We supply machine builders, who fit robot arms beside moulding machines and machine tools to load and unload them.
They want a six-axis collaborative arm that works next to people and that their own fitters can install and repair.

1. Volume: 2,000 arms a year.
2. Payload 10 kg at the tool face. Reach 1,300 mm, from the shoulder axis to the last joint's axis. Repeatability ±0.1 mm.
3. Speed: 120°/s at the base and shoulder, 180°/s at the other joints.
4. Travel: at least 300° each way, and at least 150° each way at the elbow.
5. Mass: no more than 35 kg, with the piece that joins it to its pedestal.
6. It must notice contact with a person and stop, to ISO 10218-1 and ISO/TS 15066.
7. When the supply fails or someone presses stop, it must hold any pose with full payload. A fitter must be able to free a joint by hand without power.
8. It runs from our control box: 48 V DC, 25 A continuous, 35 A for seconds, an RS-485 bus, and an enable line that drops on a stop. Usual work may take 350 W.
9. Tool face to ISO 9409-1-50-4-M6, with an eight-pin M8 socket that gives 24 V at 0.5 A, two digital inputs, two digital outputs and two analogue inputs.
10. Foot: four M8 bolts on a 170 mm circle and two 8 mm pins, so that a replacement arm returns to the same place. Customers weld their own steel pedestals. Supply the piece that they weld on, no more than 180 mm square.
11. Indoors, up to 40 °C, sealed to IP54.
12. A fitter must be able to replace one joint on site with hand tools.
13. Works cost: aim for €8,000 an arm.

---

**1. What a stretched arm asks of each joint**

The worst steady case is the arm held out level with full payload. With the wrist bent so that the tool face lies farthest out, the payload alone loads the shoulder with 10 × 9.81 × 1.332 = 131 N m. With the arm's own weight I estimate 240 N m at the shoulder, 107 at the elbow and 17 at a wrist. An emergency stop is worse, and decision 5 limits it.

The lengths follow from the reach: 612 mm of upper arm, 572.3 of forearm and 115.7 of wrist make 1,300 mm.

**2. Three joint sizes for six axes**

Each joint is a closed module with its own gear, motor, brake, encoders and drive board. The question is how many sizes to make.

- One size loses. A large gear and motor weigh 3.98 kg, a small set 0.82 kg. Large wrists would add 9.5 kg about 1.2 m out, or 112 N m at the shoulder, which could then no longer hold the arm continuously.
- Two sizes lose too. A small elbow gives 45 N m where 107 are needed. A large one adds 2.1 kg of gear and motor, before its heavier housing, and takes over half of the spare mass.
- So base and shoulder are large (149 mm across), the elbow medium (116) and the wrists small (90).

**3. A gear without backlash, and a motor to suit**

At 1,300 mm, 0.1 mm is 16 arcseconds. A planetary gear with one arcminute of backlash would lose 0.38 mm. I use strain wave gears with crossed roller bearings, at 101:1 with the circular spline as output.

Continuous joint torque is motor torque × 101 × 0.75 efficiency:

| | Large | Medium | Small |
|---|---|---|---|
| Motor, N m | 3.6 | 1.6 | 0.6 |
| Joint, continuous / peak, N m | 270 / 330 | 120 / 150 | 45 / 56 |
| Steady need, N m | 240 | 107 | 17 |
| Gear limit, average / start and stop, N m | 281 / 433 | 140 / 204 | 51 / 70 |

The shoulder keeps 90 N m at peak for speeding up. At 120°/s its motor turns at 2,020 rpm and makes 35 V, of the 44 V that its bridge can give.

An optical disc on the motor shaft serves the motor's control. An absolute magnetic ring on the output gives the joint's angle within one turn, even after a power cut. The controller must remember which turn it is.

**4. Feeling a touch without torque sensors**

Six torque sensors would feel contact best, but the cost aim rules them out. The controller estimates force from motor current. Gear friction hides light touches, so the contact limits must be proved by test. At full speed they can't be met: the tool does 2.8 m/s, and the payload alone would hit a chest with 2.8 × √(8 kg × 25,000 N/m) = about 1,250 N, where ISO/TS 15066 allows 280. Near people the arm needs a monitored speed limit, still to be worked out.

**5. A brake that 1 N can release**

A friction brake with the large clutch's force would need a solenoid that pulls 330 N. Instead, a spring drops a pin between the four arms of a star wheel on the motor shaft. Once the motor has taken the load off the pin, the solenoid lifts only pin and spring: about 1.2 N of pull against 0.5 N at the start of its 4 mm stroke.

A rigid catch would shock the gear, so the star is clamped between two friction linings and can slip. For the large joint:

- Slip torque: 0.4 friction × 330 N × 2 faces × 18.15 mm = 4.8 N m, or 484 N m at the joint. That is twice the steady load.
- With grippy linings (0.5) and gear friction, a stop loads the gear with 4.79 × 1.25 × 101 / 0.75 = about 806 N m, only 4% under its momentary limit of 841 (the elbow: 348 of 369), and on assumed friction. The slip torque must be measured, and set lower with a thinner shim if need be.

The price is some sinking. The motor can turn up to a quarter turn before the pin catches, which is 0.9° at the joint and 21 mm at the tool from the shoulder alone. Slip can add to it. This could crush a hand under the tool, so the contact tests must measure its force. If that is too high, the sinking must be cut before release, by more arms on the star.

A knob under the lid lifts the pin by hand. Taking off the lid first would be no quick rescue, so a rubber plug over the knob pulls out without tools. Its opening, 34 × 18 mm, leaves a fingertip 12 mm on either side of the knob. In a large joint a flat knob would lie 26 mm below the lid's top, so that one is 21 mm tall and ends 8 mm below, like the others.

**6. Wires that twist instead of slip rings**

Slip rings in six joints cost too much and wear. The wires run through a tube in each hollow motor shaft and twist along their length. Thin strands bear this better than thick ones, so eight AWG22 wires share each 25 A pole as far as the elbow, at 3.1 A each. Ties on both sides of every joint keep twist off the plugs.

**7. Housings with rooms inside**

A housing needs a gear case, a bulkhead, a stator sleeve and a side port, and its inside widens behind its openings.

- Milling from solid wastes most of the block and can't easily reach these rooms.
- High-pressure die casting can't use ordinary sand cores.
- Gravity die casting in A356 round two sand cores suits 2,000 to 6,000 of each size a year. Walls are 3.5 to 4 mm, machined faces carry 1.5 mm of stock, and the sleeve has 1° of draft.

The gear case and the front motor bearing's seat must run true together, so both are turned in one chucking.

**8. Tubes bonded to their ends**

The upper tube is 104 mm across with a 3 mm wall, the forearm tube 84 with 2.5 mm. At the same wall, an 80 mm upper tube would bend 2.3 times as much.

Welding would soften the 6063-T6 and pull it out of line, so the turned ends are bonded in with epoxy. In the worst stop the upper lap sees 806,000 / (π × 49.4² × 35) = 3 MPa. A structural epoxy bears about 20 when new; what heat, damp and repeated stops leave of that is to be tested. A dowel sets each end's angle before the glue cures.

**9. Connections that open from outside**

The housings are full, so a fitter can't reach screws from within. Hexagon screws stand in each port face, and the next piece passes over their heads through keyholes and twists home. A thin open spanner tightens them through a gap, which is then covered.

Ten M6 screws of class 8.8 at 8 N m would grip a large connection with about 6.7 kN × 10 × 0.15 × 65 mm = 650 N m, and the hardest stop brings 806. Ten M4 screws at 3 N m would grip the elbow with about 280 N m against 348. So all are class 10.9: 14 N m gives 650 × 14 / 8 = about 1,140 N m, and 4.4 N m at the elbow 280 × 4.4 / 3 = about 410.

With the upper arm upright and the forearm level, a stop at the base twists the upper tube's elbow end with most of its 806 N m, which 410 can't hold. Eight hardened M4 set screws therefore go through the port's wall into notches in that end. Even without the grip they would bear 806 N m / 43 mm / 8 = 2.3 kN each, or about 185 MPa on the 3.5 × 3.6 mm that each touches of the tube end, which yields at about 276.

At turning joints a slide ring bridges this gap, with a rubber ring over it. Foam gaskets seal the lids.

**10. Heat, foot and tool face**

- Each board's transistors press on an aluminium heat plate. Three aluminium standoffs, 12 mm long and 8 across flats, lead on to the housing at about 0.5 K/W.
- A round 190 mm foot would overhang a 180 mm square. The base has four ears on the diagonals, so a 160 mm square steel plate carries it all. Raw edges can cut, so the plate's rims are chamfered, and so are those of the elbow adapter's foot and port.
- The tool flange has the standard 63 mm boss, 31.5 mm recess and four M6 threads. A small board behind it makes 24 V at 0.6 A.

**Making**

- Housings and elbow adapter: cast, heat treated, machined, powder coated.
- Output flanges and motor shafts: turned and milled from 7075-T6.
- Tube ends, cable tubes, end shields, heat plates and the large joints' knobs: turned from 6061-T6, then milled where needed.
- Base flange: milled from plate.
- Brake stars and clutch plates: cut from hard spring steel strip.
- Lids: moulded in polypropylene. Their plugs: moulded in rubber. Gaskets: die cut.
- Bought: gears, frameless motors, bearings, solenoids, encoders, seals, screws and connectors.

**Assembly and service**

1. Fit the front bearing and stator in the housing, then the rotor, end shield and gear.
2. Add the brake clutch and set its slip torque with a shim. Fit heat plate, solenoid, pin and board.
3. Bond the tubes.
4. Build outward from the base. Stretch each rubber ring onto its barrel, or over the tube end onto its tube, before the connection is made, as it can't go on later. Tie each stretch of wire before its connection closes, then plug it in under the open lids.
5. Close the lids and press in their plugs, spring in the slide rings, push the rubber rings over the gaps and calibrate.

Before a connection is undone or a pin lifted, the arm must hang in a sling or, in a rescue, be held by a helper, or it falls. To replace a joint, open its own and its neighbours' lids, unplug and untie the wires, and undo two connections, at the elbow's port with its eight set screws. The arm then needs calibrating again.

**Check against the brief**

- Payload and reach: met by calculation, with 270 N m against 240 at the shoulder and 120 against 107 at the elbow. Both margins are only about an eighth and rest on estimated masses, so the motors' heating is to be tested. Reach is 1,300 mm.
- Repeatability: to be tested.
- Speed: met by motor voltage for one joint at a time, if the 9 V left over can drive its load current, which is to be tested. A loaded large joint draws 17 A at full speed, so two together take 34 A, which the box gives only for seconds. With the elbow as well it would be 45 A, so the controller slows the joints to keep the sum under 35 A, and after some seconds under 25. The buyer has yet to say whether that suits them.
- Travel: met, at 360° each way and 167° at the elbow, where the forearm meets the base joint. Only software stops it, so a control fault could overtwist the wires: a separate limit must be worked out, and the wires' life in twist tested.
- Mass: met, at an estimated 31.3 kg with the plate.
- Contact with people: missed at full speed, otherwise to be tested. That no single fault disables the stop, as ISO 10218-1 asks, isn't shown: the safety circuits must be worked out.
- Holding without power: met by calculation once the pin has caught, with 484, 209 and 58 N m against 240, 107 and 17. Lining friction and sinking are to be tested.
- Freeing by hand: to be tested on a loaded joint, where friction grips the pin. The knob is reached without tools, through the lid's plug, which is one more place to leak.
- Control box: voltage, bus and enable line met. The 350 W is to be tested.
- Tool face and socket: met, with 0.6 A.
- Foot: bolts, pins and size met, with a 160 mm plate. Return to the same place isn't: 0.05 mm of play on pins 130 mm apart can put the tool 0.5 mm off at full reach. The base's pin holes need a closer fit.
- IP54 and 40 °C: to be tested.
- Joint replacement with hand tools: to be tested.
- Works cost: not costed, which must be done before release. Shared joint sizes, castings, current sensing and twisted wires serve it.

Known weak spots:

- The connections hold the hardest stops by calculation only, the elbow's with 410 N m against 348. Twisted back to the keyholes' wide ends, any of them would drop the arm. Grip, aluminium threads and keyhole plates must be tested with the screws at 14 and 4.4 N m, and the upper tube's set screws with them.
- Moving full payload at full reach all day exceeds the ratings of the shoulder's and elbow's gears, 178 and 87 N m, and shortens their life, which must be worked out for the customers' duty.
- The large and medium housings and the adapter have heavy places fed through thinner walls, which may turn out porous. The foundry must better their feeding first.

- The large board's through-hole pins have no thermal spokes and will be hard to solder, so its layout must gain them.
- Some plugs are alike, and only lead length and a label tell them apart. They need different keys.
- The elbow adapter has the medium joint's lid, so its rubber plug covers no knob and could mislead a helper in a rescue. It needs a closed lid.
- The output encoder chip's row spacing must be confirmed before boards are ordered.

All the tests named above hold up the arm's release.

design.py (build123d, millimetres) builds the pieces and their assembly, and ends with product, the parts list, where each made piece names the folder of its shop programs. Its other words: bodies: what moves as one, the first standing still; joins: how the copies of a body hold; joints: a tree, each at 0 in the pose drawn; stops: copies that meet at the end of a range; couples: gears, screws, belts and cables; springs: their two ends; order: each copy with the way it comes from, and how far; show: about six seconds of the product at work; stands: false if it is held, hung or bolted down; mounted: what a wall, door or bench holds; yearly: how many are made in a year; spec: the ratings, loads, sizes and flows of such a product; drives: what moves each axis; tools: tool points with their payload; harnesses: wires and cables with their ends, holds and runs, cut to length. Part 1 of 3:

FILE: design.py
"""Six-axis collaborative arm, 10 kg and 1300 mm: six joint modules of three sizes, two tubes, a base and a tool flange."""

import math
from collections import defaultdict
from functools import cache
from types import SimpleNamespace

from build123d import *


# ---------------------------------------------------------------- the arm
SHOULDER_HEIGHT = 127.3
UPPER_ARM = 612
FOREARM = 572.3
WRIST_ASIDE = 163.9  # base axis to the axis of wrist 2
TOOL_REACH = 92.2  # axis of wrist 2 to the tool face
POSE = {"base": -60, "shoulder": -41, "elbow": -127, "wrist 1": -100, "wrist 2": 119, "wrist 3": 0}  # controller's angles
TRAVEL = 360  # each way from the controller's zero
ELBOW_TRAVEL = 167  # its module turns as far as the others, but the folded forearm meets the base joint
CABLE_HEADING = -65  # where the base's socket looks

# ---------------------------------------------------------------- joint modules: large, medium, small
# A joint's pieces share one origin: z is the axis, z = 0 the output face, the lid is up and the port looks along +x.
JOINT_SIZES = dict(
    name=("Large", "Medium", "Small"),
    r=(74.5, 58, 45),
    wall=(4, 3.5, 3.5),
    foot=(12, 7.5, 7),  # the barrel begins here, above the spanner gap
    axis=(89.3, 65.2, 61.7),  # height of the port's axis
    port=(86, 67, 54),  # barrel's axis to the port's face
    blend=(8, 6.5, 6),  # between barrel and port
    rim=(56, 43, 34),  # port's axis to the middle of the sloping rim
    lid_height=(22, 19, 21),
    lid_screws=((30, 90, 150, 210, 270, 330), (45, 135, 225, 315), (60, 180, 300)),
    lip=(6, 3.5, 3),  # keyhole plate of a flange or tube end
    bright=(2, 1.5, 2),  # edge of a tube end that its ring leaves bare
    band_grip=(1.1, 0.9, 0.9),  # the rubber rings are moulded so much smaller on the radius than their seats: 1.5 to 2.1 % of stretch
    pilot_r=(57, 45, 32),
    neck_r=(58, 45.5, 32.5),
    ring_r=(65, 50.5, 37.5),  # circle of the connection screws
    ring_count=(10, 10, 8),
    ring_screw=((6, 16), (4, 10), (4, 10)),
    keyhole_d=(12, 8.5, 8.5),
    keyhole_turn=(11, 10, 13),
    gear=(32, 25, 17),  # catalogue size of the strain wave gear, with its sizes below
    gear_r=(71, 55, 40),
    gear_z=(7, 5, 4.5),
    gear_length=(42, 34, 26.5),
    spline_r=(55, 42.5, 30),
    spline_width=(14, 10, 6.5),
    flex_r=(41, 31.5, 21.5),
    gear_screw_r=(66, 51, 37),
    gear_screw=((5, 35), (4, 30), (3, 25)),
    flange_screw_r=(50, 38.5, 27),
    flange_screw=((5, 25), (4, 20), (3, 16)),
    flange_count=(12, 12, 8),
    wave_screw_r=(16.5, 14.5, 12.75),
    wave_screw=((4, 12), (3, 10), (2.5, 10)),
    flange_o_ring=((85, 1.5), (65, 1.5), (45, 1)),  # bore and cord; both rings lie inside their circle of screws
    brim_o_ring=((115, 1.5), (90, 1.5), (64, 1.5)),
    stator_r=(50, 42.5, 30),  # frameless motor, with its sizes below
    air_r=(37.5, 31.5, 21.5),
    rotor_r=(31, 25.5, 16.5),
    stack=(25, 15, 14),
    overhang=(6, 5.5, 4.5),
    rear_gap=(-1.5, -1.5, 1.5),  # from the stack to the rear bearing, which dips into the larger rotors
    shield_rise=(12.5, 12, 12),  # from the stack to the end shield's top
    boss=(3.5, 3.5, 0),  # on the bulkhead, for the snap ring over the front bearing
    front=("6808", "6807", "6806"),  # motor bearings
    rear=("6806", "6805", "6804"),
    preload=((35, 0.5, 2, 75), (30.6, 0.4, 1.6, 60), (26.4, 0.5, 1.6, 90)),  # wave washer: bore, thickness, working height, newtons
    steady=("6804", "6803", "6802"),  # bearing of the cable tube
    shaft_bore=(22, 19, 16.5),
    tube_bore=(17, 14, 12.5),
    circlip=((1.5, 28.6), (1.2, 23.9), (1.2, 19)),  # DIN 471: thickness, groove
    clutch=((5, 0.35, 5, 330), (4, 0.25, 5.1, 165), (3, 0.2, 4.7, 55)),  # nested wave spring: turns, strip, free height, newtons as fitted
    clutch_strip=(4.5, 4.5, 2.2),  # width of its strip
    shim_d=(42, 35, 28),  # DIN 988
    key_depth=(1.5, 1.2, 0.8),  # of the keyway for the clutch plates
    lines=(1024, 896, 768),  # of the code disc: 8.15 a millimetre on each track, for the one reader
    nonius=(("iC-MU150", 1.5), ("iC-MU150", 1.5), ("iC-MU", 1.28)),  # output encoder's chip, and the width of the poles on its ring's master track
    magnet_r=(17, 17, 15),
    pin_r=(33, 27, 23),  # place of the brake pin
    post_r=(55, 47, 34.5),  # three posts carry end shield, heat plate and board
    post_start=(60, 60, 90),
    post_spot=(16, 12, 12),
    plug_r=(38, 31, 23),  # circle of the board's sockets
    pad_start=(100, 65.5, 115.5),  # angle at which the row of transistors begins
    tube_plug_r=(42, 37, 28.5),  # the power sockets behind the tie post
    tube_plugs=((22, 42), (32,), (32,)),  # their angles; a large board has two, so that each plug passes the cable tube
    port_plug=(350, 0, 0),
    tie_post=(25, 18, 18),  # its height
    pad_pitch=((7.7, 18.5), (7.7, 16.2), (5.2, 11.2)),  # from a half bridge's one transistor to its other, and to the next half bridge
    motor_way=(80, 158, 106),  # angle of the notch for the motor's leads
    motor_plug=(126, 98, 138),
    land=(10, 10, 8),  # width of the heat plate's raised rim
)
RATIO = 101  # a gear of 100 to 1, with its circular spline as output
RIM_SLOPE, TOP_SLOPE = 20, 9  # of a lid, rising toward the port
PORT_STEP = 0.5  # ports and flanges stand this far inside the barrel's radius
SPIGOT, SPIGOT_PLAY = 5, 0.05  # length of a flange's pilot, and its play on the radius
FIT, BOND, PRESS = 0.02, 0.03, 0.015  # on the radius: play of a pilot or bearing seat, glue line, interference of a dowel
TRUE = 0.005  # on the radius: play or grip of each fit between gear case and wave generator, which so runs true within 0.02; these faces are gauged, bores H6 or M6 and journals k5
NOTCH_WIDTH, ALIGN_DEPTH, ALIGN_SPOT, ALIGN_SINK = 3.1, 3.5, 6, 0.2  # the alignment screw clocks a spigot by its notch
LOCK_SCREW = (4, 16)  # set screws that lock the upper tube's elbow end against twisting
GEAR_SCREWS, GEAR_SCREW_START = 12, 15
BULKHEAD = 8.5  # wall between gear and motor
BEARING_LIP = 1.5
SNAP, SNAP_WIDTH, SNAP_GROOVE, SNAP_PLAY = 1.5, 2.3, 0.6, 0.1  # the front bearing's snap rings: thickness, width, depth and play of their grooves
SLEEVE = 3.5  # wall round the stator
STOCK, CORE_DRAFT = 1.5, 1  # on machined faces of castings; degrees on the stator's sleeve and its posts
POST_WIDTH, LUG_WIDTH, LUG_DEPTH = 8, 8, 16
LID_SCREW_INSET, LID_THREAD = 9.5, 11
LID_SPOT, LID_SPOT_DEPTH, LID_BOSS_R = 10, 1.5, 3.7  # a lid's boss stands flat on its lug's spot face
LID_WALL, LID_BEAD, LID_SKIRT, LID_LEDGE = 2.2, 2, 1.2, 1.1
LID_SECTIONS = ((0, 0), (2.6, 0.7), (3.4, 0.82), (5.1, 0.92), (7.4, 0.98), (10, 1))  # inset, share of the height
LID_WELL_R, LID_WELL_DEPTH = 3.8, 3.5
HATCH, HATCH_INWARD = (34, 18), 2  # a lid's opening over the brake's knob, and how far its middle lies inward of the knob
GASKET, GASKET_WIDTH = 1.5, 3.2  # closed-cell foam, squeezed by a third when the lid's bosses meet their lugs
SEAL_WALL, SEAL_WIDTH, SEAL_BORE, SEAL_GRIP = 3, 4, 4.5, 0.1  # lip seal in the motor shaft: section, depth of its bore, oversize of rim and lip
O_RING_ROOM, O_RING_DEPTH = 0.5, 0.75  # a groove is so much wider than its cord, and this share of it deep
RUBBER, BAND = 1.5, 2.4  # depth of a rubber ring's seat, and its thickness
WIPER, WIPER_LEAN, WIPER_PRESS = 1.6, 0.8, 0.3  # height and lean of a flat ring's lip, and how far the barrel's shoulder bends it back
SLIDE, SLIDE_LAND, SLIDE_SEAT = 0.5, 1, 2  # slide ring: thickness, width and depth of its seats on flange and barrel
SLIDE_WRAP = 358  # degrees round: its slit is still open after 60 K of warming
HEAD_ROOM, KEYHOLE_CHAMFER = 1.5, 0.6  # more than the spanner gap, for screws that stand two turns out; lead-in for their washers
SHIELD_BRIM, SHIELD_PILOT, SHIELD_LIP, SHIELD_HUB = 3.5, 2, 1.2, 3
STANDOFF, STANDOFF_FLATS, STUD, STANDOFF_THREAD = 12, 8, 8, 7  # of aluminium: the three lead the board's heat to the housing at 0.5 K/W
STAR, STAR_ARMS, STAR_ARM, STAR_RISE = 2, 4, 6, 2  # brake star: thickness, arms, their width, height over the end shield
COLLAR_NECK, COLLAR_BRIM = 1.7, 1  # the brake collar's neck passes the preload spring, and its brim carries the clutch spring
CLUTCH_SPRING, CLUTCH_PRESS, SHIM = 2.3, 0.1, 0.3  # height of that spring as fitted; it is drawn so far into each seat; the shim that sets it, 0.1 to 0.6
CLUTCH_PLATE, CLUTCH_FACE, KEYWAY = 0.8, 6, 4  # thickness and width of a clutch plate; width of the shaft's keyway
LINING, LINING_PLAY, STAR_BUSH = 0.8, 0.3, 1  # thickness of a lining and its play round the shaft; wall of the bush on which the star turns
PIN_STROKE, BRAKE_ANGLE = 4, 225
PIN_HEAD, PIN_HEAD_D, PIN_TAIL_D, PIN_ROOT = 3, 9, 3.97, 0.5  # the head catches the star, and the ground tail takes the blow into the guide
PIN_TANG, PIN_TANG_D, PIN_EYE, PIN_EYE_Z = 4, 3.4, 2, 4.8
PIN_FLOAT, PIN_LASH, LINK_D = 0.5, 0.3, 1  # the pin hangs on a cross pin in the plunger, with play to each side and along it
GUIDE_BORE, GUIDE_D, GUIDE_LENGTH, GUIDE_TOP = 4.02, 7, 8, 1.2  # drill bush DIN 179 A 4 x 8, and how far it stands out of the end shield
PLUNGER_D, PLUNGER_TOP, ROD_D, KNOB = 6, 19.5, 2.4, (2, 2.5)  # the plunger's rod goes through the solenoid to a knurled nut: thread, height
TALL_KNOB = 21  # height of the knob in a large joint, whose lid stands higher over the solenoid
PLUNGER_TIP, PLUNGER_CONE, PLUNGER_PLAY = 4, 25, 0.04  # its cone pulls from the start of the stroke, and its flat tip lands before the cone can wedge
SPRING_D, SPRING_WIRE, SPRING_COILS, SPRING_FITTED, SPRING_FREE = 3.2, 0.25, 12, 6, 14  # 0.5 N on the dropped pin, 1 N on the lifted one
READER_ANGLE, READER, READER_PITCH = 270, 2.4, 10  # motor encoder's reader
PLATE_RISE, BOARD_SEAT, BOARD = 3.5, 9, 1.6  # rim over the heat plate's floor, width of its three seats; board's thickness
DISC_STEP, MAGNET_STEP, SET_SCREW = 0.5, 0.25, (2, 3)  # code disc and magnet ring each sit on a shoulder, and come off with a set screw
MAGNET_HUB, DISC_HUB, SET_SCREW_DROP, SET_SCREW_ANGLE = 4, 3.4, 1.55, 200
POLE_PAIRS = 32  # on the magnet ring's outer track, the master; the nonius track inside it has one pair less
SENSOR_ROWS = 3.6  # between the encoder chip's two rows of sensors, one for each track, which lie on either side of its centre
CHIP_GRID = 0.25  # the chip's centre lies on this grid of the board
CHIP, PAD, PAD_GAP = 1, 1, 0.75  # height of transistors and reader chip; thermal pad as cut and as squeezed
TUBE_FOOT = -3.5  # the cable tube's collar ends here
BUSH_WALL, BUSH_LENGTH, BUSH_LIP, BUSH_GRIP = 0.85, 4, 1.6, 0.04  # the rounded bush in each mouth of a cable tube
TIE_ANGLE, TIE_HOLE, TIE_FOOT = 32, 4, 7  # the post on the board that holds the cable tube's wires
WIRE_WAY, LUG_WAY = 16, 10  # widths of the notches in shield, plate and board
SOCKETS = {"port bus": ("J2", 315), "tube bus": ("J4", 72), "brake": ("J6", 182), "encoder": ("J7", 270)}  # reference, angle
PITCH = {2: 0.4, 2.5: 0.45, 3: 0.5, 4: 0.7, 5: 0.8, 6: 1, 8: 1.25}
CLEAR = {2: 2.4, 2.5: 2.9, 3: 3.4, 4: 4.5, 5: 5.5, 6: 6.6}
CAP_HEAD = {2: (3.8, 1.5), 2.5: (4.5, 2), 3: (5.5, 2.5), 4: (7, 3), 5: (8.5, 4), 8: (13, 6)}  # ISO 4762: head, key
HEX_HEAD = {4: (7, 2.8), 6: (10, 4)}  # ISO 4017: across flats, height
CAPTIVE_WASHER = {3: (7, 0.5), 4: (8, 0.8), 6: (11, 1.6)}  # ISO 10673: diameter, thickness
BEARINGS = {"6802": (15, 24, 5), "6803": (17, 26, 5), "6804": (20, 32, 7), "6805": (25, 37, 7), "6806": (30, 42, 7), "6807": (35, 47, 7), "6808": (40, 52, 7)}


def bearing_size(code):
    bore, outside, width = BEARINGS[code]
    return SimpleNamespace(code=code, inner=bore / 2, outer=outside / 2, width=width)


class JointSize:
    """One column of JOINT_SIZES, and the heights of its stack from the output face up."""

    def __init__(s, column):
        vars(s).update({key: row[column] for key, row in JOINT_SIZES.items()})
        s.front, s.rear, s.steady = map(bearing_size, (s.front, s.rear, s.steady))
        s.face_r, s.room_r, s.lid_screw_r = s.r - PORT_STEP, s.r - s.wall, s.r - LID_SCREW_INSET
        s.spline_top = s.gear_z + s.spline_width
        s.race_z = s.spline_top + 1
        s.shaft_z = s.spline_top + 2
        s.seat = s.gear_z + s.gear_length
        s.floor = s.seat + BULKHEAD
        s.stack_z = s.floor + 1 + s.overhang
        s.stack_top = s.stack_z + s.stack
        s.rear_z = s.stack_top + s.rear_gap
        s.rear_top = s.rear_z + s.rear.width
        s.boss_top = s.floor + s.boss
        s.shield_top = s.stack_top + s.shield_rise
        s.post_top = s.shield_top - SHIELD_BRIM
        s.star_z = s.shield_top + STAR_RISE
        s.clutch_z = s.star_z - LINING - CLUTCH_PLATE
        s.shim_z = s.star_z + STAR + LINING + CLUTCH_PLATE
        s.clip_z = s.shim_z + SHIM
        s.plate_z = s.shield_top + STANDOFF
        s.disc_z = s.plate_z - 4
        s.board_z = s.plate_z + s.steady.width + BEARING_LIP
        s.plate_floor = s.board_z - PLATE_RISE
        s.board_top = s.board_z + BOARD
        s.magnet_z = s.board_top + CHIP + 0.5
        s.tube_top = s.magnet_z + MAGNET_HUB
        s.plate_r = s.post_r + 4
        s.hub_r = s.steady.outer + 2.5
        s.star_r = s.pin_r - 2.5
        s.disc_r, s.tie_r = s.rear.inner + 7, s.magnet_r + 4.5
        s.master_r = POLE_PAIRS * s.nonius[1] / math.pi
        s.nonius_r = s.master_r - SENSOR_ROWS
        s.chip_r = CHIP_GRID * round((s.master_r + s.nonius_r) / 2 / CHIP_GRID)  # midway between the tracks, so that each has its row of sensors under it
        s.slide_r, s.roof = s.r - SLIDE_SEAT, s.foot + HEAD_ROOM
        s.posts = [s.post_start + 120 * k for k in range(3)]
        s.ring_thread = s.ring_screw[1] - s.lip + 1.5 * PITCH[s.ring_screw[0]]
        s.flange_bite = s.flange_screw[0] + 2
        s.flange_screw_z = s.spline_top + s.flange_bite - s.flange_screw[1]
        s.wave_screw_z = s.shaft_z - 5
        s.wave_thread = s.wave_screw[1] - 3.5
        s.align_length = 20 if s.face_r - s.pilot_r > 15 else 16
        s.pad_arc = (s.pad_start, s.pad_start + math.degrees(3 * s.pad_pitch[1] / (s.plate_r - s.land / 2)))
        behind_post = dict(zip(("tube power", "twin tube power"), zip(("J3", "J8"), s.tube_plugs)))
        s.sockets = {"port power": ("J1", s.port_plug), **behind_post, **SOCKETS, "motor": ("J5", s.motor_plug)}
        # notches as (angle, width, centre of the round end): through wires, encoder lead, motor leads, the lid's lugs
        s.notches = [(0, WIRE_WAY, s.plate_r - 1), (READER_ANGLE, LUG_WAY, s.plate_r - 2), (s.motor_way, LUG_WAY, s.plate_r - 3)]
        s.notches += [(a, LUG_WAY, s.lid_screw_r) for a in s.lid_screws if s.lid_screw_r - LUG_WAY / 2 < s.plate_r]


LARGE, MEDIUM, SMALL = [JointSize(column) for column in range(3)]

# ---------------------------------------------------------------- links
ADAPTER_AXIS = LARGE.port + LARGE.axis + SMALL.port + SMALL.axis - WRIST_ASIDE - MEDIUM.axis
UPPER_TUBE = SimpleNamespace(r=52, wall=3, lap=35, flares={LARGE: 9, MEDIUM: 3}, span=UPPER_ARM)
FORE_TUBE = SimpleNamespace(r=42, wall=2.5, lap=28, flares={MEDIUM: 7, SMALL: 1.5}, span=FOREARM)
COLLAR, FLARE_BLEND, FLARE_NECK = 1.5, 4, 3  # of a tube end: between ring and flare; the flare's blend into the tube, and the length that this takes
LAP_WALL, SPIGOT_WALL = 3.5, 4
TUBE_CUT, TUBE_BOND = 0.5, 0.1  # bored from a tube's wall over each lap; glue line at lap and shoulder
TUBE_PIN, TUBE_PIN_HOLE, TUBE_PIN_Z = (4, 6), 4.05, 12  # a flush dowel, so far from the shoulder, sets each end's angle and place
TIE_WIDTH, TIE_BRIDGE, TIE_HEIGHT = 8, 6, 4  # screw-on cable tie mount: width, and length and height of its bridge
TIE_TAB, TIE_SCREW, TIE_THREAD = 1.5, 6.5, 5  # thickness of its tab, from the bridge to the screw, depth of a blind thread for it
TIE_ACCESS = 6.5  # the driver's hole across a tube end, which the tube then covers
BASE_TIE = (28, 270)  # radius and angle of the tie mount in the base

BASE_HEIGHT = SHOULDER_HEIGHT - LARGE.axis
MOUNT_SIDE, MOUNT_THICKNESS, MOUNT_CORNER, BASE_WASHER = 160, 12, 6, 1.6
BASE_FLOOR = 7
FOOTPRINT, BOLT_CIRCLE, BOLT_HOLE = 190, 170, 8.5
EAR_WIDTH, EAR_HEIGHT, EAR_BLEND = 22, 17, 11
DOWEL_D, DOWEL_LENGTH, DOWEL_R, DOWEL_DEPTH = 8, 20, 65, 9
DOWEL_HOLE, DOWEL_SLOT = 8.05, 2  # the base has a hole for one dowel and a slot, so much longer, for the other
INLET_Z, INLET_X, INLET_SPOT, INLET_THREAD = 17, -72.5, 29, (20, 1.5)
ARM_CABLE = 120  # as much of it as is drawn; it goes on 6 m to the control box
EARTH_AT, EARTH_WASHER = (-12, 32), 0.5  # the washer's teeth bite through the anodising

TOOL_LENGTH = TOOL_REACH - SMALL.axis
TOOL_BOSS, TOOL_BOSS_HEIGHT, TOOL_RECESS, TOOL_RECESS_DEPTH = 63, 6.5, 31.5, 6.2  # ISO 9409-1-50-4-M6
TOOL_CIRCLE, TOOL_THREAD, TOOL_PIN = 50, 8, 6  # ISO 9409-1-50-4-M6
TOOL_POCKET = 16.5
SOCKET_Z, SOCKET_X, SOCKET_FLAT, SOCKET_THREAD = -12, 42.5, 11, (8, 0.5)
TOOL_BOARD_R, TOOL_BOARD_EDGE = 30.5, 17
TOOL_SOCKETS = {"power": ("J1", (-20.5, -8.5), 100), "bus": ("J2", (-10, 20), 220), "tool": ("J3", (6, -16), 0)}  # reference, place, where its mouth looks
TOOL_TIE = (11.5, 160)  # radius and angle of the tie mount on the tool board
TOOL_SCREWS = ((22.5, 70), (22.5, 250), (TOOL_TIE[0] + TIE_SCREW, TOOL_TIE[1]))  # the last also holds that mount
TOOL_SPACER, TOOL_BOARD_THREAD = 0.5, 7
SOLENOID_THREAD = (10, 1)

UP = (Align.CENTER, Align.CENTER, Align.MIN)
DOWN = (Align.CENTER, Align.CENTER, Align.MAX)


# ================================================================ features that many pieces have
def polar(r, angle, z=0):
    return (r * math.cos(math.radians(angle)), r * math.sin(math.radians(angle)), z)


def chamfered(corners):
    """The points of an outline whose corners are (r, z), (r, z, chamfer) or (r, z, -radius). A radius gives the two ends of its arc."""
    points = []
    for k, corner in enumerate(corners):
        if len(corner) == 2:
            points.append(corner)
            continue
        sides = [(Vector(other[:2]) - Vector(corner[:2])).normalized() for other in (corners[k - 1], corners[(k + 1) % len(corners)])]
        length = corner[2] if corner[2] > 0 else -corner[2] / rise(1, sides[0].get_angle(sides[1]) / 2)
        points += [(corner[0] + side.X * length, corner[1] + side.Y * length) for side in sides]
    return points


def section(corners):
    """Half section of a round piece, to revolve about z."""
    rounded = [corner for corner in corners if len(corner) == 3 and corner[2] < 0]
    with BuildSketch(Plane.XZ) as sketch:
        with BuildLine():
            Polyline(*chamfered([corner[:2] if corner in rounded else corner for corner in corners]), close=True)
        make_face()
        for r, z, radius in rounded:
            fillet(sketch.vertices().sort_by_distance((r, z, 0))[0], -radius)
    return sketch.sketch


def ring(r0, r1, z0, z1, chamfer=None):
    return [(*corner, chamfer) if chamfer else corner for corner in ((r0, z0), (r1, z0), (r1, z1), (r0, z1))]


def turned(corners):
    with BuildPart() as piece:
        revolve(section(corners), Axis.Z)
    return piece.part


def tapped(m, depth):
    """A blind thread and its core hole under each current location."""
    Cylinder(m / 2, depth, align=DOWN, mode=Mode.SUBTRACT)
    Cylinder((m - PITCH[m]) / 2, depth + 2 * PITCH[m], align=DOWN, mode=Mode.SUBTRACT)


def o_ring_groove(size, face):
    """In a face that looks up. The grease lies inside it."""
    bore, cord = size
    return ring(bore / 2, bore / 2 + cord + O_RING_ROOM, face - O_RING_DEPTH * cord, face)


def tie_screw(seat):
    """Where a tie mount's screw goes into the wall."""
    return seat * Pos(TIE_SCREW, 0, 0)


def sloping(z, slope=RIM_SLOPE):
    """The plane through (0, 0, z) that rises toward +x."""
    return Plane(Location((0, 0, z), (0, -slope, 0)))


def rise(x, slope=RIM_SLOPE):
    return x * math.tan(math.radians(slope))


def oval(r, z, slope=RIM_SLOPE):
    """What a sloping plane cuts from a cylinder of radius r."""
    with BuildSketch(sloping(z, slope)) as sketch:
        Ellipse(r / math.cos(math.radians(slope)), r)
    return sketch.sketch


def ring_angles(s):
    return [(k + 0.5) * 360 / s.ring_count for k in range(s.ring_count)]


def port_plane(s, axis):
    return Plane((s.port, 0, axis), x_dir=(0, 0, 1), z_dir=(1, 0, 0))


def screw_ring(s, face):
    """Threads of a connection in the given face, and the alignment screw's thread on its x side."""
    with Locations(*[face.location * Pos(polar(s.ring_r, a)) for a in ring_angles(s)]):
        tapped(s.ring_screw[0], s.ring_thread)
    with Locations(face.location * Location((s.face_r - ALIGN_SINK, 0, -ALIGN_DEPTH), (0, 90, 0))):
        Cylinder(ALIGN_SPOT / 2, 5, align=UP, mode=Mode.SUBTRACT)
        Cylinder(1.5, s.face_r - s.pilot_r + 1, align=DOWN, mode=Mode.SUBTRACT)


def lock_seats(s):
    """Outer ends of the locking screws, seen from a port's face. They lie between the connection screws, but not at the alignment screw or opposite it."""
    return [Rot(0, 0, k * 360 / s.ring_count) * Location((s.face_r - ALIGN_SINK, 0, -ALIGN_DEPTH), (0, 90, 0)) for k in range(1, s.ring_count) if 2 * k != s.ring_count]


def pilot_bore(s, face):
    with Locations(face):
        Cylinder(s.pilot_r, SPIGOT + 1, align=DOWN, mode=Mode.SUBTRACT)
        Cone(s.pilot_r, s.pilot_r + 0.4, 0.4, align=DOWN, mode=Mode.SUBTRACT)


def keyholes(s):
    """The screw heads pass the wide ends, and a twist brings the slots under them; the notch clocks the spigot."""
    with BuildSketch() as slots:
        for a in ring_angles(s):
            with BuildLine(mode=Mode.PRIVATE):
                way = CenterArc((0, 0), s.ring_r, a, s.keyhole_turn)
            SlotArc(way, CLEAR[s.ring_screw[0]])
            with Locations(polar(s.ring_r, a + s.keyhole_turn)):
                Circle(s.keyhole_d / 2)
    extrude(slots.sketch, s.lip, dir=(0, 0, 1), mode=Mode.SUBTRACT)
    with Locations(*[polar(s.ring_r, a + s.keyhole_turn, s.lip) for a in ring_angles(s)]):
        Cone(s.keyhole_d / 2, s.keyhole_d / 2 + KEYHOLE_CHAMFER, KEYHOLE_CHAMFER, align=DOWN, mode=Mode.SUBTRACT)
    with BuildSketch(Plane.XY.offset(-SPIGOT)) as notch:
        with Locations((s.pilot_r, 0)):
            SlotCenterToCenter(9, NOTCH_WIDTH)
    extrude(notch.sketch, SPIGOT - 1.5, mode=Mode.SUBTRACT)


def notch_sketch(s, z):
    """Ways for wires and lid lugs, and the holes for the three posts."""
    with BuildSketch(Plane.XY.offset(z)) as sketch:
        for angle, width, r in s.notches:
            with Locations(polar(r + 10, angle)):
                SlotCenterToCenter(20, width, rotation=angle)
        with Locations(*[polar(s.post_r, a) for a in s.posts]):
            Circle(CLEAR[3] / 2)
    return sketch.sketch


def sector(r0, r1, a0, a1, z):
    with BuildSketch(Plane.XY.offset(z)) as sketch:
        with BuildLine():
            inner, outer = CenterArc((0, 0), r0, a0, a1 - a0), CenterArc((0, 0), r1, a0, a1 - a0)
            Line(inner @ 0, outer @ 0)
            Line(inner @ 1, outer @ 1)
        make_face()
    return sketch.sketch


# ================================================================ housings
@cache
def tee(s, axis, foot, stock=0):
    """The skin of a housing: barrel and port, blended, with the sloping rim."""
    with BuildPart() as skin:
        with Locations((0, 0, axis)):
            Cylinder(s.r, 4 * s.r, rotation=(0, 0, 180))
            Cylinder(s.face_r, 2 * s.r, rotation=(0, 90, 0), align=UP)
        fillet(skin.edges().filter_by(GeomType.BSPLINE), s.blend)
        split(bisect_by=sloping(axis + s.rim).offset(stock), keep=Keep.BOTTOM)
        split(bisect_by=Plane.XY.offset(foot - stock), keep=Keep.TOP)
        split(bisect_by=Plane.YZ.offset(s.port + stock), keep=Keep.BOTTOM)
    return skin.part


def throat(s, depth):
    """Half section of the room behind a screw ring, from outside its face to the given depth."""
    mouth, land = s.pilot_r - STOCK, s.ring_thread + 4
    wide = s.room_r - PORT_STEP
    return [(0, 15), (mouth, 15), (mouth, -land), (wide, mouth - wide - land), (wide, -depth), (0, -depth)]


@cache
def barrel_room(s, axis, corners):
    """The room in a barrel, less the lugs for the lid's screws."""
    with BuildPart() as lugs:
        with BuildSketch():
            with PolarLocations(s.lid_screw_r + 6, len(s.lid_screws), s.lid_screws[0]):
                SlotCenterToCenter(12, LUG_WIDTH)
        extrude(amount=3 * s.r)
        split(bisect_by=sloping(axis + s.rim).offset(STOCK), keep=Keep.BOTTOM)
        split(bisect_by=sloping(axis + s.rim - LUG_DEPTH), keep=Keep.TOP)
    with BuildPart() as room:
        with BuildSketch(Plane.XZ) as half:
            with BuildLine():
                Polyline(*[corner[:2] for corner in corners], close=True)
            make_face()
            for r, z, radius in (corner for corner in corners if len(corner) == 3):
                fillet(half.vertices().sort_by_distance((r, z, 0))[0], radius)
        revolve(axis=Axis.Z)
        add(lugs.part, mode=Mode.SUBTRACT)
    return room.part


@cache
def housing_room(s):
    """The cored inside of a joint housing: gear case, bulkhead, stator sleeve on three posts, port"""
    case, neck, bore, sleeve = s.gear_r - STOCK, s.front.outer - 2, s.stator_r - 2, s.stator_r + SLEEVE
    top, lean, post = s.axis + s.rim + rise(s.r) + 15, rise(s.stack_top + 1 - s.floor, CORE_DRAFT), s.post_top + STOCK - s.floor + 1
    boss = ((s.front.outer + s.boss, s.boss_top, 1), (s.front.outer + 1.5 * s.boss, s.floor, 2)) if s.boss else ()
    with BuildPart() as port:
        add(port_plane(s, s.axis) * turned(throat(s, s.port - 8)))
        Cylinder(s.r + 0.2, s.floor + 4, align=UP, mode=Mode.SUBTRACT)
        Cylinder(s.room_r - 2, top, align=UP, mode=Mode.SUBTRACT)
    with BuildPart() as room:
        add(barrel_room(s, s.axis, ((0, -10), (case, -10), (case, s.seat - STOCK, 2.5), (neck, s.seat - STOCK), (neck, s.boss_top), *boss, (bore, s.floor, 1.5),
                                    (bore + lean, s.stack_top + 1), (sleeve, s.stack_top + 1, 1), (sleeve + lean, s.floor, 2.5), (s.room_r, s.floor, 2.8), (s.room_r, top), (0, top))))
        add(port.part)
        with BuildSketch(Plane.XY.offset(s.floor - 1)):
            with PolarLocations((bore + s.room_r + 3) / 2, 3, s.post_start):
                RectangleRounded(s.room_r + 2 - bore, POST_WIDTH + rise(post, CORE_DRAFT), 1.5)
        extrude(amount=post, taper=CORE_DRAFT, mode=Mode.SUBTRACT)
    return room.part


def lid_lugs(s, axis):
    """Middle of each lug's spot face."""
    return [(x, y, axis + s.rim + rise(x) - LID_SPOT_DEPTH) for x, y, _ in (polar(s.lid_screw_r, a) for a in s.lid_screws)]


def rim_and_port(s, axis):
    with Locations(*lid_lugs(s, axis)):
        Cylinder(LID_SPOT / 2, 5, align=UP, mode=Mode.SUBTRACT)
        tapped(3, LID_THREAD)
    pilot_bore(s, port_plane(s, axis))
    screw_ring(s, port_plane(s, axis))


def gear_case(s):
    """The bore from the barrel's end to the gear's seat. Where the connection screws' heads reach under the barrel, its mouth is wider."""
    case, heads = s.gear_r + TRUE, s.ring_r + s.keyhole_d / 2
    mouth = [(heads, s.foot), (heads, s.roof)] if heads > case else []
    z = s.roof if mouth else s.foot
    return [*mouth, (case + 0.3, z), (case, z + 0.3), (case, s.seat)]


def housing_tie(s):
    """On the barrel's wall over the port. The driver reaches its screw across the low side of the rim."""
    return Location((s.room_r, 0, s.axis + s.pilot_r + TIE_BRIDGE / 2), (0, -90, 0))


@cache
def housing(s):
    with BuildPart() as part:
        add(tee(s, s.axis, s.foot))
        add(housing_room(s), mode=Mode.SUBTRACT)
        stator, seat = s.stator_r + BOND, s.front.outer - TRUE
        revolve(section(ring(s.slide_r, 2 * s.r, s.foot, s.foot + SLIDE_LAND)), Axis.Z, mode=Mode.SUBTRACT)
        revolve(section([(0, s.foot), *gear_case(s), (0, s.seat)]), Axis.Z, mode=Mode.SUBTRACT)
        revolve(section([(0, s.seat + BEARING_LIP), (seat, s.seat + BEARING_LIP), (seat, s.boss_top - 0.4), (seat + 0.4, s.boss_top), (0, s.boss_top)]), Axis.Z, mode=Mode.SUBTRACT)
        if s.boss:
            revolve(section(ring(0, s.front.outer + SNAP_GROOVE, s.floor, s.floor + SNAP + SNAP_PLAY)), Axis.Z, mode=Mode.SUBTRACT)
        revolve(section(ring(0, stator, s.stack_z, s.shield_top)), Axis.Z, mode=Mode.SUBTRACT)
        with Locations((0, 0, s.seat)):
            with PolarLocations(s.gear_screw_r, GEAR_SCREWS, GEAR_SCREW_START):
                Cylinder(s.gear_screw[0] / 2, BULKHEAD + 1, align=UP, mode=Mode.SUBTRACT)
        with Locations(*[polar(s.post_r, a, s.post_top) for a in s.posts]):
            Cylinder(s.post_spot / 2, 2 * STOCK, align=UP, mode=Mode.SUBTRACT)
            tapped(3, STUD - 2)
        with Locations(*[polar(s.post_r - 4, a, s.post_top) for a in s.posts]):
            Cylinder(s.post_spot / 2, 2 * STOCK, align=UP, mode=Mode.SUBTRACT)
        with Locations(tie_screw(housing_tie(s)) * Pos(0, 0, 0.1)):
            tapped(3, TIE_THREAD + 0.1)
        rim_and_port(s, s.axis)
        if s is MEDIUM:
            with Locations(*[port_plane(s, s.axis).location * end for end in lock_seats(s)]):
                Cylinder(LOCK_SCREW[0] / 2, 2 * (s.face_r - s.pilot_r + 1), mode=Mode.SUBTRACT)
    return part.part


@cache
def adapter_room():
    s = MEDIUM
    mouth, land, top = s.pilot_r - STOCK, s.ring_thread + 4, ADAPTER_AXIS + s.rim + rise(s.r) + 15
    with BuildPart() as port:
        add(port_plane(s, ADAPTER_AXIS) * turned(throat(s, s.port - 8)))
        Cylinder(s.r + 0.2, land + 1, align=UP, mode=Mode.SUBTRACT)
        with Locations((0, 0, ADAPTER_AXIS)):
            Cylinder(s.room_r - 2, top, align=UP, mode=Mode.SUBTRACT)
    with BuildPart() as room:
        add(barrel_room(s, ADAPTER_AXIS, ((0, -15), (mouth, -15), (mouth, land), (s.room_r, land + s.room_r - mouth, 6), (s.room_r, top), (0, top))))
        add(port.part)
    return room.part


def make_elbow_adapter():
    face = Plane(Rot(0, 180, 0))
    with BuildPart() as part:
        add(tee(MEDIUM, ADAPTER_AXIS, 0))
        add(adapter_room(), mode=Mode.SUBTRACT)
        rim_and_port(MEDIUM, ADAPTER_AXIS)
        pilot_bore(MEDIUM, face)
        screw_ring(MEDIUM, face)
        foot, mouth = MEDIUM.r - 0.3, MEDIUM.face_r - 0.3  # both outer edges are chamfered
        revolve(section([(foot - 0.5, -0.5), (foot + 1.9, -0.5), (foot + 1.9, 1.9)]), Axis.Z, mode=Mode.SUBTRACT)
        add(port_plane(MEDIUM, ADAPTER_AXIS) * turned([(mouth - 0.5, 0.5), (mouth + 0.8, 0.5), (mouth + 0.8, -0.8)]), mode=Mode.SUBTRACT)
    return part.part


# ================================================================ lids and seals (origin: middle of the housing's rim)
def lid_crown(s, wall):
    """The lid's skin, or with a wall the room under it."""
    ovals = []
    for inset, share in LID_SECTIONS:
        slope = math.degrees(math.atan(rise(1 - share) + rise(share, TOP_SLOPE)))
        ovals.append(oval(s.r - inset - wall, share * (s.lid_height - wall), slope))
    with BuildPart() as crown:
        loft(ovals[:2], ruled=True)
        loft(ovals[1:])
    return crown.part


def hatch_seat(s):
    """Middle of the opening over the brake's knob, on the lid's top."""
    x, y, _ = polar(s.pin_r - HATCH_INWARD, BRAKE_ANGLE)
    return (x, y, s.lid_height + rise(x, TOP_SLOPE))


def hatch_sketch(z, grow=0, inward=0):
    """The opening's outline, from its middle."""
    with BuildSketch(sloping(z, TOP_SLOPE)) as sketch:
        with Locations(polar(inward, BRAKE_ANGLE + 180)):
            SlotOverall(HATCH[0] + 2 * grow, HATCH[1] + 2 * grow, rotation=BRAKE_ANGLE + 90)
    return sketch.sketch


def make_lid_plug():
    """Its rim and its bead grip the lid's wall, and a fingernail lifts it by the lip on its inward side. It is hollow for the lifted knob."""
    with BuildPart() as part:
        extrude(hatch_sketch(0, 2.5), 2.5, dir=(0, 0, 1))
        extrude(hatch_sketch(1.2, 0, 7), 1.3, dir=(0, 0, 1))
        extrude(hatch_sketch(0), LID_WALL, dir=(0, 0, -1))
        extrude(hatch_sketch(-LID_WALL, 1), 1.2, dir=(0, 0, -1))
        extrude(hatch_sketch(0, -1.2), LID_WALL + 2, dir=(0, 0, -1), mode=Mode.SUBTRACT)
    return part.part


def lid_seats(s):
    """Where each lid screw's head bears, and its length."""
    seats = []
    for a in s.lid_screws:
        x, y, _ = polar(s.lid_screw_r, a)
        z = min(s.lid_height + rise(x, TOP_SLOPE) - LID_WELL_DEPTH, rise(x) + 28)
        seats.append(((x, y, z), min(n for n in (16, 20, 25, 30, 35) if n > z - rise(x) + LID_SPOT_DEPTH + 5)))
    return seats


@cache
def lid_outside(s):
    with BuildPart() as skin:
        add(lid_crown(s, 0))
        loft([oval(s.r + out, z) for out, z in ((LID_BEAD, -LID_SKIRT), (LID_BEAD - 0.1, 2), (LID_BEAD - 0.8, 3), (-3.5, 3.8))], ruled=True)
        with Locations(*[seat for seat, _ in lid_seats(s)]):
            Cone(LID_WELL_R, LID_WELL_R + 0.3, 10, align=UP, mode=Mode.SUBTRACT)
        extrude(oval(s.room_r, 0), 2 * LID_SPOT_DEPTH, dir=(0, 0, -1))  # the bosses' feet stand below the skirt
    return skin.part


@cache
def lid_inside(s):
    """The room under a lid, with its screw bosses and their holes"""
    with BuildPart() as bosses:
        for (x, y, z), _ in lid_seats(s):
            foot = rise(x) - LID_SPOT_DEPTH - z
            with Locations((x, y, z)):
                add(turned([(0, foot), (LID_BOSS_R, foot), (LID_BOSS_R - 0.01 * foot, -3), (LID_WELL_R + 1.4, -1.5), (LID_WELL_R + 1.7, 10), (0, 10)]))
    with BuildPart() as room:
        add(lid_crown(s, LID_WALL))
        loft([oval(s.r + 0.5, -3 * LID_SKIRT), oval(s.r + 0.35, LID_LEDGE)], ruled=True)
        add(bosses.part, mode=Mode.SUBTRACT)
        for (x, y, z), _ in lid_seats(s):
            with Locations((x, y, z)):
                length = z - rise(x) + LID_SPOT_DEPTH + 1.5
                Cone(1.6 + 0.01 * length, 1.6, length, align=DOWN)
    return room.part


@cache
def lid(s):
    with BuildPart() as part:
        add(lid_outside(s))
        add(lid_inside(s), mode=Mode.SUBTRACT)
        extrude(Pos(hatch_seat(s)) * hatch_sketch(1), 2 * LID_WALL, dir=(0, 0, -1), mode=Mode.SUBTRACT)
    return part.part


def gasket(s):
    stretch = 1 / math.cos(math.radians(RIM_SLOPE))
    with BuildPart() as part:
        with BuildSketch():
            Ellipse(s.r * stretch, s.r)
            Ellipse((s.r - GASKET_WIDTH) * stretch, s.r - GASKET_WIDTH, mode=Mode.SUBTRACT)
        extrude(amount=GASKET)
    return part.part


def band_span(s):
    """The slide ring bridges the spanner gap, from its seat on the flange to its land on the barrel. The flat ring round it presses it on both."""
    return s.lip - SLIDE_LAND, s.foot + SLIDE_LAND - 0.1


def band_bore(s):
    """The rubber rings are drawn as moulded, into their seats."""
    return s.r - RUBBER - s.band_grip


def flat_ring_section(s):
    """One edge lies on the flange's shoulder. The other has a lip that wipes the barrel's, and so shuts in the slide ring's slit."""
    bore, z0, tip = band_bore(s), band_span(s)[0], s.foot + SLIDE_LAND + WIPER_PRESS
    root, edge = tip - WIPER, bore + WIPER_LEAN
    return [(bore, z0), (bore + BAND, z0), (bore + BAND, root), (bore + 1, root), (edge + 0.85, tip - 0.4), (edge + 0.3, tip), (edge, tip), (bore, root)]


def tube_ring_section(s):
    return ring(band_bore(s), band_bore(s) + BAND, s.bright, s.roof + 1)


def slide_ring(s):
    with BuildPart() as part:
        revolve(section(ring(s.slide_r, s.slide_r + SLIDE, *band_span(s))), Axis.Z, SLIDE_WRAP)
    return part.part


# ================================================================ output side
def flange_section(s):
    bore, dish, pilot = s.steady.inner, s.flange_screw_r - s.flange_screw[0] - 1.5, s.pilot_r - SPIGOT_PLAY
    step, cup, top = s.lip - SLIDE_LAND, s.spline_r + FIT, s.gear_z + 3
    return [(bore, -2, 0.4), (dish, -2), (dish, -SPIGOT), (pilot, -SPIGOT, 0.5), (pilot, 0), (s.face_r, 0, 0.3), (s.face_r, step, 0.3), (s.slide_r, step), (s.slide_r, s.lip),
            (s.neck_r, s.lip), (s.neck_r, top, 0.3), (cup, top, 0.4), (cup, s.gear_z), (s.flex_r, s.gear_z), (s.flex_r, s.gear_z - 1), (bore, s.gear_z - 1, 0.3)]


def flange_angles(s):
    return [(k + 0.5) * 360 / s.flange_count for k in range(s.flange_count)]


def output_flange(s):
    m = s.flange_screw[0]
    with BuildPart() as part:
        revolve(section(flange_section(s)), Axis.Z)
        revolve(section(o_ring_groove(s.flange_o_ring, s.gear_z)), Axis.Z, mode=Mode.SUBTRACT)
        keyholes(s)
        with Locations(*[polar(s.flange_screw_r, a, s.flange_screw_z) for a in flange_angles(s)]):
            Cylinder(CAP_HEAD[m][0] / 2 + 0.25, 10, align=DOWN, mode=Mode.SUBTRACT)
            Hole(CLEAR[m] / 2)
    return part.part


def cable_tube_section(s):
    bore, r = s.tube_bore / 2, s.steady.inner
    return [(bore, TUBE_FOOT, 0.4), (r + 2, TUBE_FOOT, 0.3), (r + 2, -2), (r - FIT, -2), (r - FIT, s.magnet_z), (r - MAGNET_STEP, s.magnet_z), (r - MAGNET_STEP, s.tube_top, 0.3), (bore, s.tube_top, 0.4)]


def mouth_bush_section(s):
    """Its lip lies on the tube's end at z = 0."""
    seat = s.tube_bore / 2 + BUSH_GRIP
    bore, rim = seat - BUSH_WALL, seat + 1.5
    return [(bore, -BUSH_LENGTH), (seat, -BUSH_LENGTH, 0.3), (seat, 0), (rim, 0), (rim, BUSH_LIP, -0.5), (bore, BUSH_LIP, -BUSH_LIP)]


def flexspline(s):
    """Without its 200 teeth"""
    with BuildPart() as part:
        r, z, brim = s.flex_r, s.gear_z + 0.5, s.seat - 3
        revolve(section([(r - 0.8, z), (r, z), (r, s.spline_top), (r - 0.3, s.spline_top + 1), (r - 0.3, s.seat - 1.2), (s.spline_r + 1, s.seat - 1.2), (s.spline_r + 1, brim),
                         (s.gear_r, brim), (s.gear_r, s.seat, 0.5), (s.spline_r + 1, s.seat), (s.spline_r + 1, s.seat - 0.6), (r - 0.8, s.seat - 0.6)]), Axis.Z)
        revolve(section(o_ring_groove(s.brim_o_ring, s.seat)), Axis.Z, mode=Mode.SUBTRACT)
        with PolarLocations(s.gear_screw_r, GEAR_SCREWS, GEAR_SCREW_START):
            Hole(CLEAR[s.gear_screw[0]] / 2)
    return part.part


def raceway(s):
    """Middle and half diagonal of the crossed rollers."""
    return s.spline_r + 0.25, (s.race_z + s.seat) / 2 + 0.5, s.gear / 8


def bearing_outer_race(s):
    r, z, roller = raceway(s)
    with BuildPart() as part:
        revolve(section([(r + 2.75, s.race_z), (s.gear_r, s.race_z, 0.2), (s.gear_r, s.seat - 3), (r + 0.25, s.seat - 3), (r + 0.25, z + roller - 0.2), (r + roller + 0.05, z),
                         (r + 0.25, z - roller + 0.2), (r + 0.25, s.race_z + 4), (r + 2.75, s.race_z + 4)]), Axis.Z)
        with PolarLocations(s.gear_screw_r, GEAR_SCREWS, GEAR_SCREW_START):
            Hole(CLEAR[s.gear_screw[0]] / 2)
    return part.part


def bearing_inner_race(s):
    """With the row of crossed rollers as one ridge"""
    r, z, roller = raceway(s)
    with BuildPart() as part:
        revolve(section([(s.flex_r + 1, s.spline_top), (r - 0.25, s.spline_top), (r - 0.25, z - roller), (r, z - roller), (r + roller, z), (r, z + roller), (r - 0.25, z + roller),
                         (r - 0.25, s.seat - 3.5), (s.flex_r + 1, s.seat - 3.5, 1)]), Axis.Z)
        with Locations(*[polar(s.flange_screw_r, a, s.spline_top) for a in flange_angles(s)]):
            Cylinder(s.flange_screw[0] / 2, s.flange_bite + 1.5, align=UP, mode=Mode.SUBTRACT)
    return part.part


def circular_spline(s):
    """Without its 202 teeth"""
    with BuildPart() as part:
        revolve(section(ring(s.flex_r + 0.1, s.spline_r, s.gear_z, s.spline_top, 0.5)), Axis.Z)
        with Locations(*[polar(s.flange_screw_r, a) for a in flange_angles(s)]):
            Hole(CLEAR[s.flange_screw[0]] / 2)
    return part.part


def output_seal(s):
    """Its lip is drawn unbent, into the inner race."""
    r, z = s.spline_r, s.race_z
    return turned([(r + 0.6, z), (r + 3, z), (r + 3, z + 4), (r + 2.2, z + 4), (r + 2.2, z + 1), (r + 1.4, z + 1), (r + 1, z + 3.4), (r - 0.4, z + 3.2), (r - 0.4, z + 2.6)])


def wave_generator(s):
    """Cam and its thin ball bearing, drawn round"""
    m, z, r, hub = s.wave_screw[0], s.gear_z + 0.5, s.flex_r - 0.9, s.front.inner
    with BuildPart() as part:
        revolve(section([(s.shaft_bore / 2, z), (r, z, 0.3), (r, s.spline_top, 0.3), (hub + 2, s.spline_top), (hub + 2, s.shaft_z + 2), (hub, s.shaft_z + 2, 0.3), (hub, s.shaft_z), (s.shaft_bore / 2, s.shaft_z)]), Axis.Z)
        for face in (z, s.spline_top):
            revolve(section(ring(0.86 * r, 0.95 * r, face - 1, face + 1)), Axis.Z, mode=Mode.SUBTRACT)
        with Locations((0, 0, s.wave_screw_z)):
            with PolarLocations(s.wave_screw_r, 4):
                Cylinder(CAP_HEAD[m][0] / 2 + 0.2, 20, align=DOWN, mode=Mode.SUBTRACT)
                Cylinder(CLEAR[m] / 2, 6, align=UP, mode=Mode.SUBTRACT)
    return part.part

# ================================================================ motor
def stator(s):
    with BuildPart() as part:
        with BuildSketch(Plane.XY.offset(s.stack_z)):
            Circle(s.stator_r)
            Circle(s.air_r, mode=Mode.SUBTRACT)
            with PolarLocations(s.air_r, 18):
                Rectangle(3, 1.5, mode=Mode.SUBTRACT)
        extrude(amount=s.stack)
    return part.part


def windings(s):
    with BuildPart() as part:
        for z in (s.stack_z - s.overhang, s.stack_top):
            revolve(section(ring(s.air_r + 0.8, s.stator_r - 3, z, z + s.overhang, 1.2)), Axis.Z)
        with Locations((0, 0, s.stack_z - s.overhang), (0, 0, s.stack_top + s.overhang)):
            with PolarLocations(s.air_r + 6, 18, 10):
                Box(16, 1, s.overhang, mode=Mode.SUBTRACT)
    return part.part


def rotor(s):
    with BuildPart() as part:
        with BuildSketch(Plane.XY.offset(s.stack_z)):
            Circle(s.air_r - 0.6)
            Circle(s.rotor_r, mode=Mode.SUBTRACT)
            with PolarLocations(s.air_r, 16):
                Rectangle(5, 0.6, mode=Mode.SUBTRACT)
        extrude(amount=s.stack)
    return part.part


def motor_shaft_section(s):
    bore, nose, front, seat = s.shaft_bore / 2, s.front.inner - TRUE, s.front.inner + TRUE, s.rotor_r - BOND
    rear, clutch, end = s.rear.inner + TRUE, s.rear.inner - FIT, s.rear.inner - DISC_STEP - TRUE
    groove, clip_top, top = s.circlip[1] / 2, s.clip_z + s.circlip[0], s.disc_z + DISC_HUB
    seal, snap, snap_top = s.steady.inner + SEAL_WALL, s.front.inner - SNAP_GROOVE, s.seat + BEARING_LIP
    snap_z, shoulder = snap_top - SNAP - SNAP_PLAY, s.stack_z - 1.5
    return [(seal, s.shaft_z, 0.3), (nose, s.shaft_z, 0.3), (nose, snap_z - 1), (front, snap_z), (snap, snap_z), (snap, snap_top), (front, snap_top), (front, s.floor), (front + 1.2, s.floor),
            (front + 1.2, shoulder), (s.rotor_r + 1.5, shoulder), (s.rotor_r + 1.5, s.stack_z), (seat, s.stack_z), (seat, s.rear_z - 0.8, 0.5),
            (rear + 1.7, s.rear_z - 0.8), (rear + 1.7, s.rear_z), (rear, s.rear_z), (rear, s.rear_top), (clutch, s.rear_top + 1),
            (clutch, s.clip_z - 0.1), (groove, s.clip_z - 0.1), (groove, clip_top), (clutch, clip_top), (clutch, s.disc_z), (end, s.disc_z), (end, top, 0.3), (bore, top, 0.3),
            (bore, s.shaft_z + SEAL_BORE), (seal, s.shaft_z + SEAL_BORE)]


def keyway_floor(s):
    """Its origin is the middle of the keyway's round end; x runs along the shaft."""
    return Plane((s.key_depth - s.rear.inner, 0, s.shield_top), x_dir=(0, 0, 1), z_dir=(-1, 0, 0))


def shaft_seal(s):
    """Its back lies on z = 0 and its sprung lip faces the grease. Rim and lip are drawn into the motor shaft and the cable tube."""
    r, rim, w = s.steady.inner, s.steady.inner + SEAL_WALL + SEAL_GRIP, SEAL_WIDTH
    with BuildPart() as part:
        revolve(section([(r + 0.7, 0), (rim, 0, 0.3), (rim, w, 0.2), (rim - 0.8, w), (rim - 0.8, 1.1), (r + 1.1, 1.1), (r + 0.9, 1.8), (r + 1.1, w - 0.2), (r + 0.7, w - 0.2),
                         (r - SEAL_GRIP, w - 1.1), (r + 0.6, 1.1)]), Axis.Z)
        with Locations((0, 0, w - 1.3)):
            Torus(r + 1.3, 0.4)
    return part.part


def snap_ring(inner, gap):
    """Rolled from flat wire, without eyes, so that it covers one ring of a thin bearing only."""
    with BuildPart() as part:
        revolve(section(ring(inner, inner + SNAP_WIDTH, 0, SNAP)), Axis.Z, 360 - gap)
    return part.part


def shaft_snap_ring(s):
    return snap_ring(s.front.inner - SNAP_GROOVE, 8)


def bore_snap_ring(s):
    return snap_ring(s.front.outer + SNAP_GROOVE - SNAP_WIDTH, 20)


def motor_shaft(s):
    with BuildPart() as part:
        revolve(section(motor_shaft_section(s)), Axis.Z)
        with Locations(Location((0, 0, s.shaft_z), (180, 0, 0))):
            with PolarLocations(s.wave_screw_r, 4):
                tapped(s.wave_screw[0], s.wave_thread)
        with BuildSketch(keyway_floor(s)):
            SlotCenterPoint((STANDOFF, 0), (0, 0), KEYWAY)
        extrude(amount=s.key_depth + 1, mode=Mode.SUBTRACT)
    return part.part


def ball_track(b, gap):
    """The line between a bearing's rings, with the row of balls as one ridge"""
    r, z = b.inner + 0.32 * (b.outer - b.inner) + gap, b.width / 2
    return [(r, z - 1 - gap), (r + 0.6, z - 0.4 - gap), (r + 0.6, z + 0.4 + gap), (r, z + 1 + gap)]


def inner_ring(code):
    b = bearing_size(code)
    track = ball_track(b, 0)
    return turned([(b.inner, 0, 0.3), (track[0][0], 0), *track, (track[0][0], b.width), (b.inner, b.width, 0.3)])


def outer_ring(code):
    """With its seals, which lie below the faces."""
    b = bearing_size(code)
    track, land = ball_track(b, 0.02), b.outer - 0.3 * (b.outer - b.inner)
    return turned([(track[0][0], 0.4), (land, 0.4), (land, 0), (b.outer, 0, 0.3), (b.outer, b.width, 0.3), (land, b.width), (land, b.width - 0.4), (track[0][0], b.width - 0.4), *track[::-1]])


def wave_spring(inner, outer, thickness, height, crests):
    """At its working height."""
    wave = (height - thickness) / 2
    rims = [Edge.make_spline([polar(r, 30 * k / crests, wave + wave * math.cos(math.radians(30 * k))) for k in range(12 * crests)], periodic=True) for r in (inner, outer)]
    with BuildPart() as part:
        extrude(Face.make_surface_from_curves(*rims), thickness, dir=(0, 0, 1))
    return part.part


def preload_spring(s):
    bore, thickness, height, _ = s.preload
    return wave_spring(bore / 2, s.rear.outer - 0.2, thickness, height, 3)


def shield_section(s):
    """The rear bearing floats in its hub, under the preload spring. The clutch spring turns in the well over the lip."""
    seat, lip, pilot, under = s.rear.outer + TRUE, s.rear.outer - 2.5, s.stator_r + BOND - TRUE, s.post_top - SHIELD_PILOT
    well, lip_z = s.rear.inner + CLUTCH_FACE + 1, s.rear_top + s.preload[2]
    return [(seat, s.rear_z, 0.4), (seat + SHIELD_HUB, s.rear_z, 0.3), (seat + SHIELD_HUB, under), (pilot, under, 0.4), (pilot, s.post_top), (s.plate_r, s.post_top, 0.3),
            (s.plate_r, s.shield_top, 0.3), (well, s.shield_top, 0.3), (well, lip_z + SHIELD_LIP), (lip, lip_z + SHIELD_LIP), (lip, lip_z), (seat, lip_z)]


def end_shield(s):
    with BuildPart() as part:
        revolve(section(shield_section(s)), Axis.Z)
        extrude(notch_sketch(s, s.rear_z), s.shield_top - s.rear_z, mode=Mode.SUBTRACT)
        with Locations(polar(s.pin_r, BRAKE_ANGLE, s.shield_top)):
            Hole(GUIDE_D / 2 - PRESS)
    return part.part


# ================================================================ brake, encoders, board
def collar_section(s):
    """It stands on the rear bearing's inner ring, 0.7 or more clear of the preload spring. Its brim throws off what grease leaves the bearing."""
    bore, neck, brim, top = s.rear.inner + 0.05, s.rear.inner + COLLAR_NECK, s.rear.inner + s.clutch_strip + 0.3, s.clutch_z - CLUTCH_SPRING
    return [(bore, s.rear_top), (neck, s.rear_top), (neck, top - COLLAR_BRIM), (brim, top - COLLAR_BRIM), (brim, top), (bore, top)]


def star_sketch(s):
    with BuildSketch() as sketch:
        with PolarLocations(s.pin_r, STAR_ARMS):
            Rectangle(2 * s.pin_r, STAR_ARM)
        Circle(s.star_r, mode=Mode.INTERSECT)
        Circle(s.rear.inner + CLUTCH_FACE)
        for r, radius in ((s.rear.inner + CLUTCH_FACE, 2), (s.star_r, 0.5)):
            fillet([v for v in sketch.vertices() if abs(math.hypot(v.X, v.Y) - r) < 0.01 and abs(v.Y) > 1], radius)
        Circle(s.rear.inner + STAR_BUSH + 0.15, mode=Mode.SUBTRACT)
    return sketch.sketch


def brake_star(s):
    with BuildPart() as part:
        extrude(star_sketch(s), STAR)
    return part.part


def clutch_spring(s):
    """Its nested turns are drawn as one"""
    turns, strip, _, _ = s.clutch
    return wave_spring(s.rear.inner + 0.25, s.rear.inner + 0.25 + s.clutch_strip, turns * strip, CLUTCH_SPRING + 2 * CLUTCH_PRESS, 3)


def clutch_plate(s):
    """A washer whose tab lies in the shaft's keyway."""
    with BuildPart() as part:
        with BuildSketch():
            Circle(s.rear.inner + CLUTCH_FACE)
            Circle(s.rear.inner + 0.1, mode=Mode.SUBTRACT)
            with Locations((keyway_floor(s).origin.X - 0.15, 0)):
                Rectangle(s.key_depth + 1, KEYWAY - 0.15, align=(Align.MAX, Align.CENTER))
        extrude(amount=CLUTCH_PLATE)
    return part.part


def brake_lining(s):
    return turned(ring(s.rear.inner + LINING_PLAY, s.rear.inner + CLUTCH_FACE, 0, LINING))


def star_bush_section(s):
    return ring(s.rear.inner + 0.05, s.rear.inner + 0.05 + STAR_BUSH, 0, STAR)


def clutch_shim(s):
    return turned(ring(s.rear.inner + 0.05, s.shim_d / 2, 0, SHIM))


def circlip(s):
    thickness, groove = s.circlip
    with BuildPart() as part:
        with BuildSketch(Plane.XY.offset(s.clip_z)):
            with Locations((-0.5, 0)):
                Circle(groove / 2 + 2.3)
            eyes = [(groove / 2 + 1.8, y) for y in (-2.8, 2.8)]
            with Locations(*eyes):
                Circle(2)
                Circle(1, mode=Mode.SUBTRACT)
            Circle(groove / 2, mode=Mode.SUBTRACT)
            Rectangle(groove, 2, align=(Align.MIN, Align.CENTER), mode=Mode.SUBTRACT)
        extrude(amount=thickness)
    return part.part


PIN_SECTION = [(0, -GUIDE_LENGTH), (PIN_TAIL_D / 2, -GUIDE_LENGTH, 0.6), (PIN_TAIL_D / 2, 0, -PIN_ROOT), (PIN_HEAD_D / 2, 0, 0.3), (PIN_HEAD_D / 2, PIN_HEAD, 0.3),
               (PIN_TANG_D / 2, PIN_HEAD, -PIN_ROOT), (PIN_TANG_D / 2, PIN_HEAD + PIN_TANG, 0.3), (0, PIN_HEAD + PIN_TANG)]
SOLENOID_R, SOLENOID_NOSE, SOLENOID_TOP = 7, 3, 20
# Heights over the underside of the lifted pin's head
SOLENOID_Z = STANDOFF - GUIDE_TOP - PIN_STROKE
LINK_Z = PIN_EYE_Z + (PIN_EYE - LINK_D) / 2
CONE_Z = PLUNGER_TOP - (PLUNGER_D - PLUNGER_TIP) / 2 / math.tan(math.radians(PLUNGER_CONE / 2))
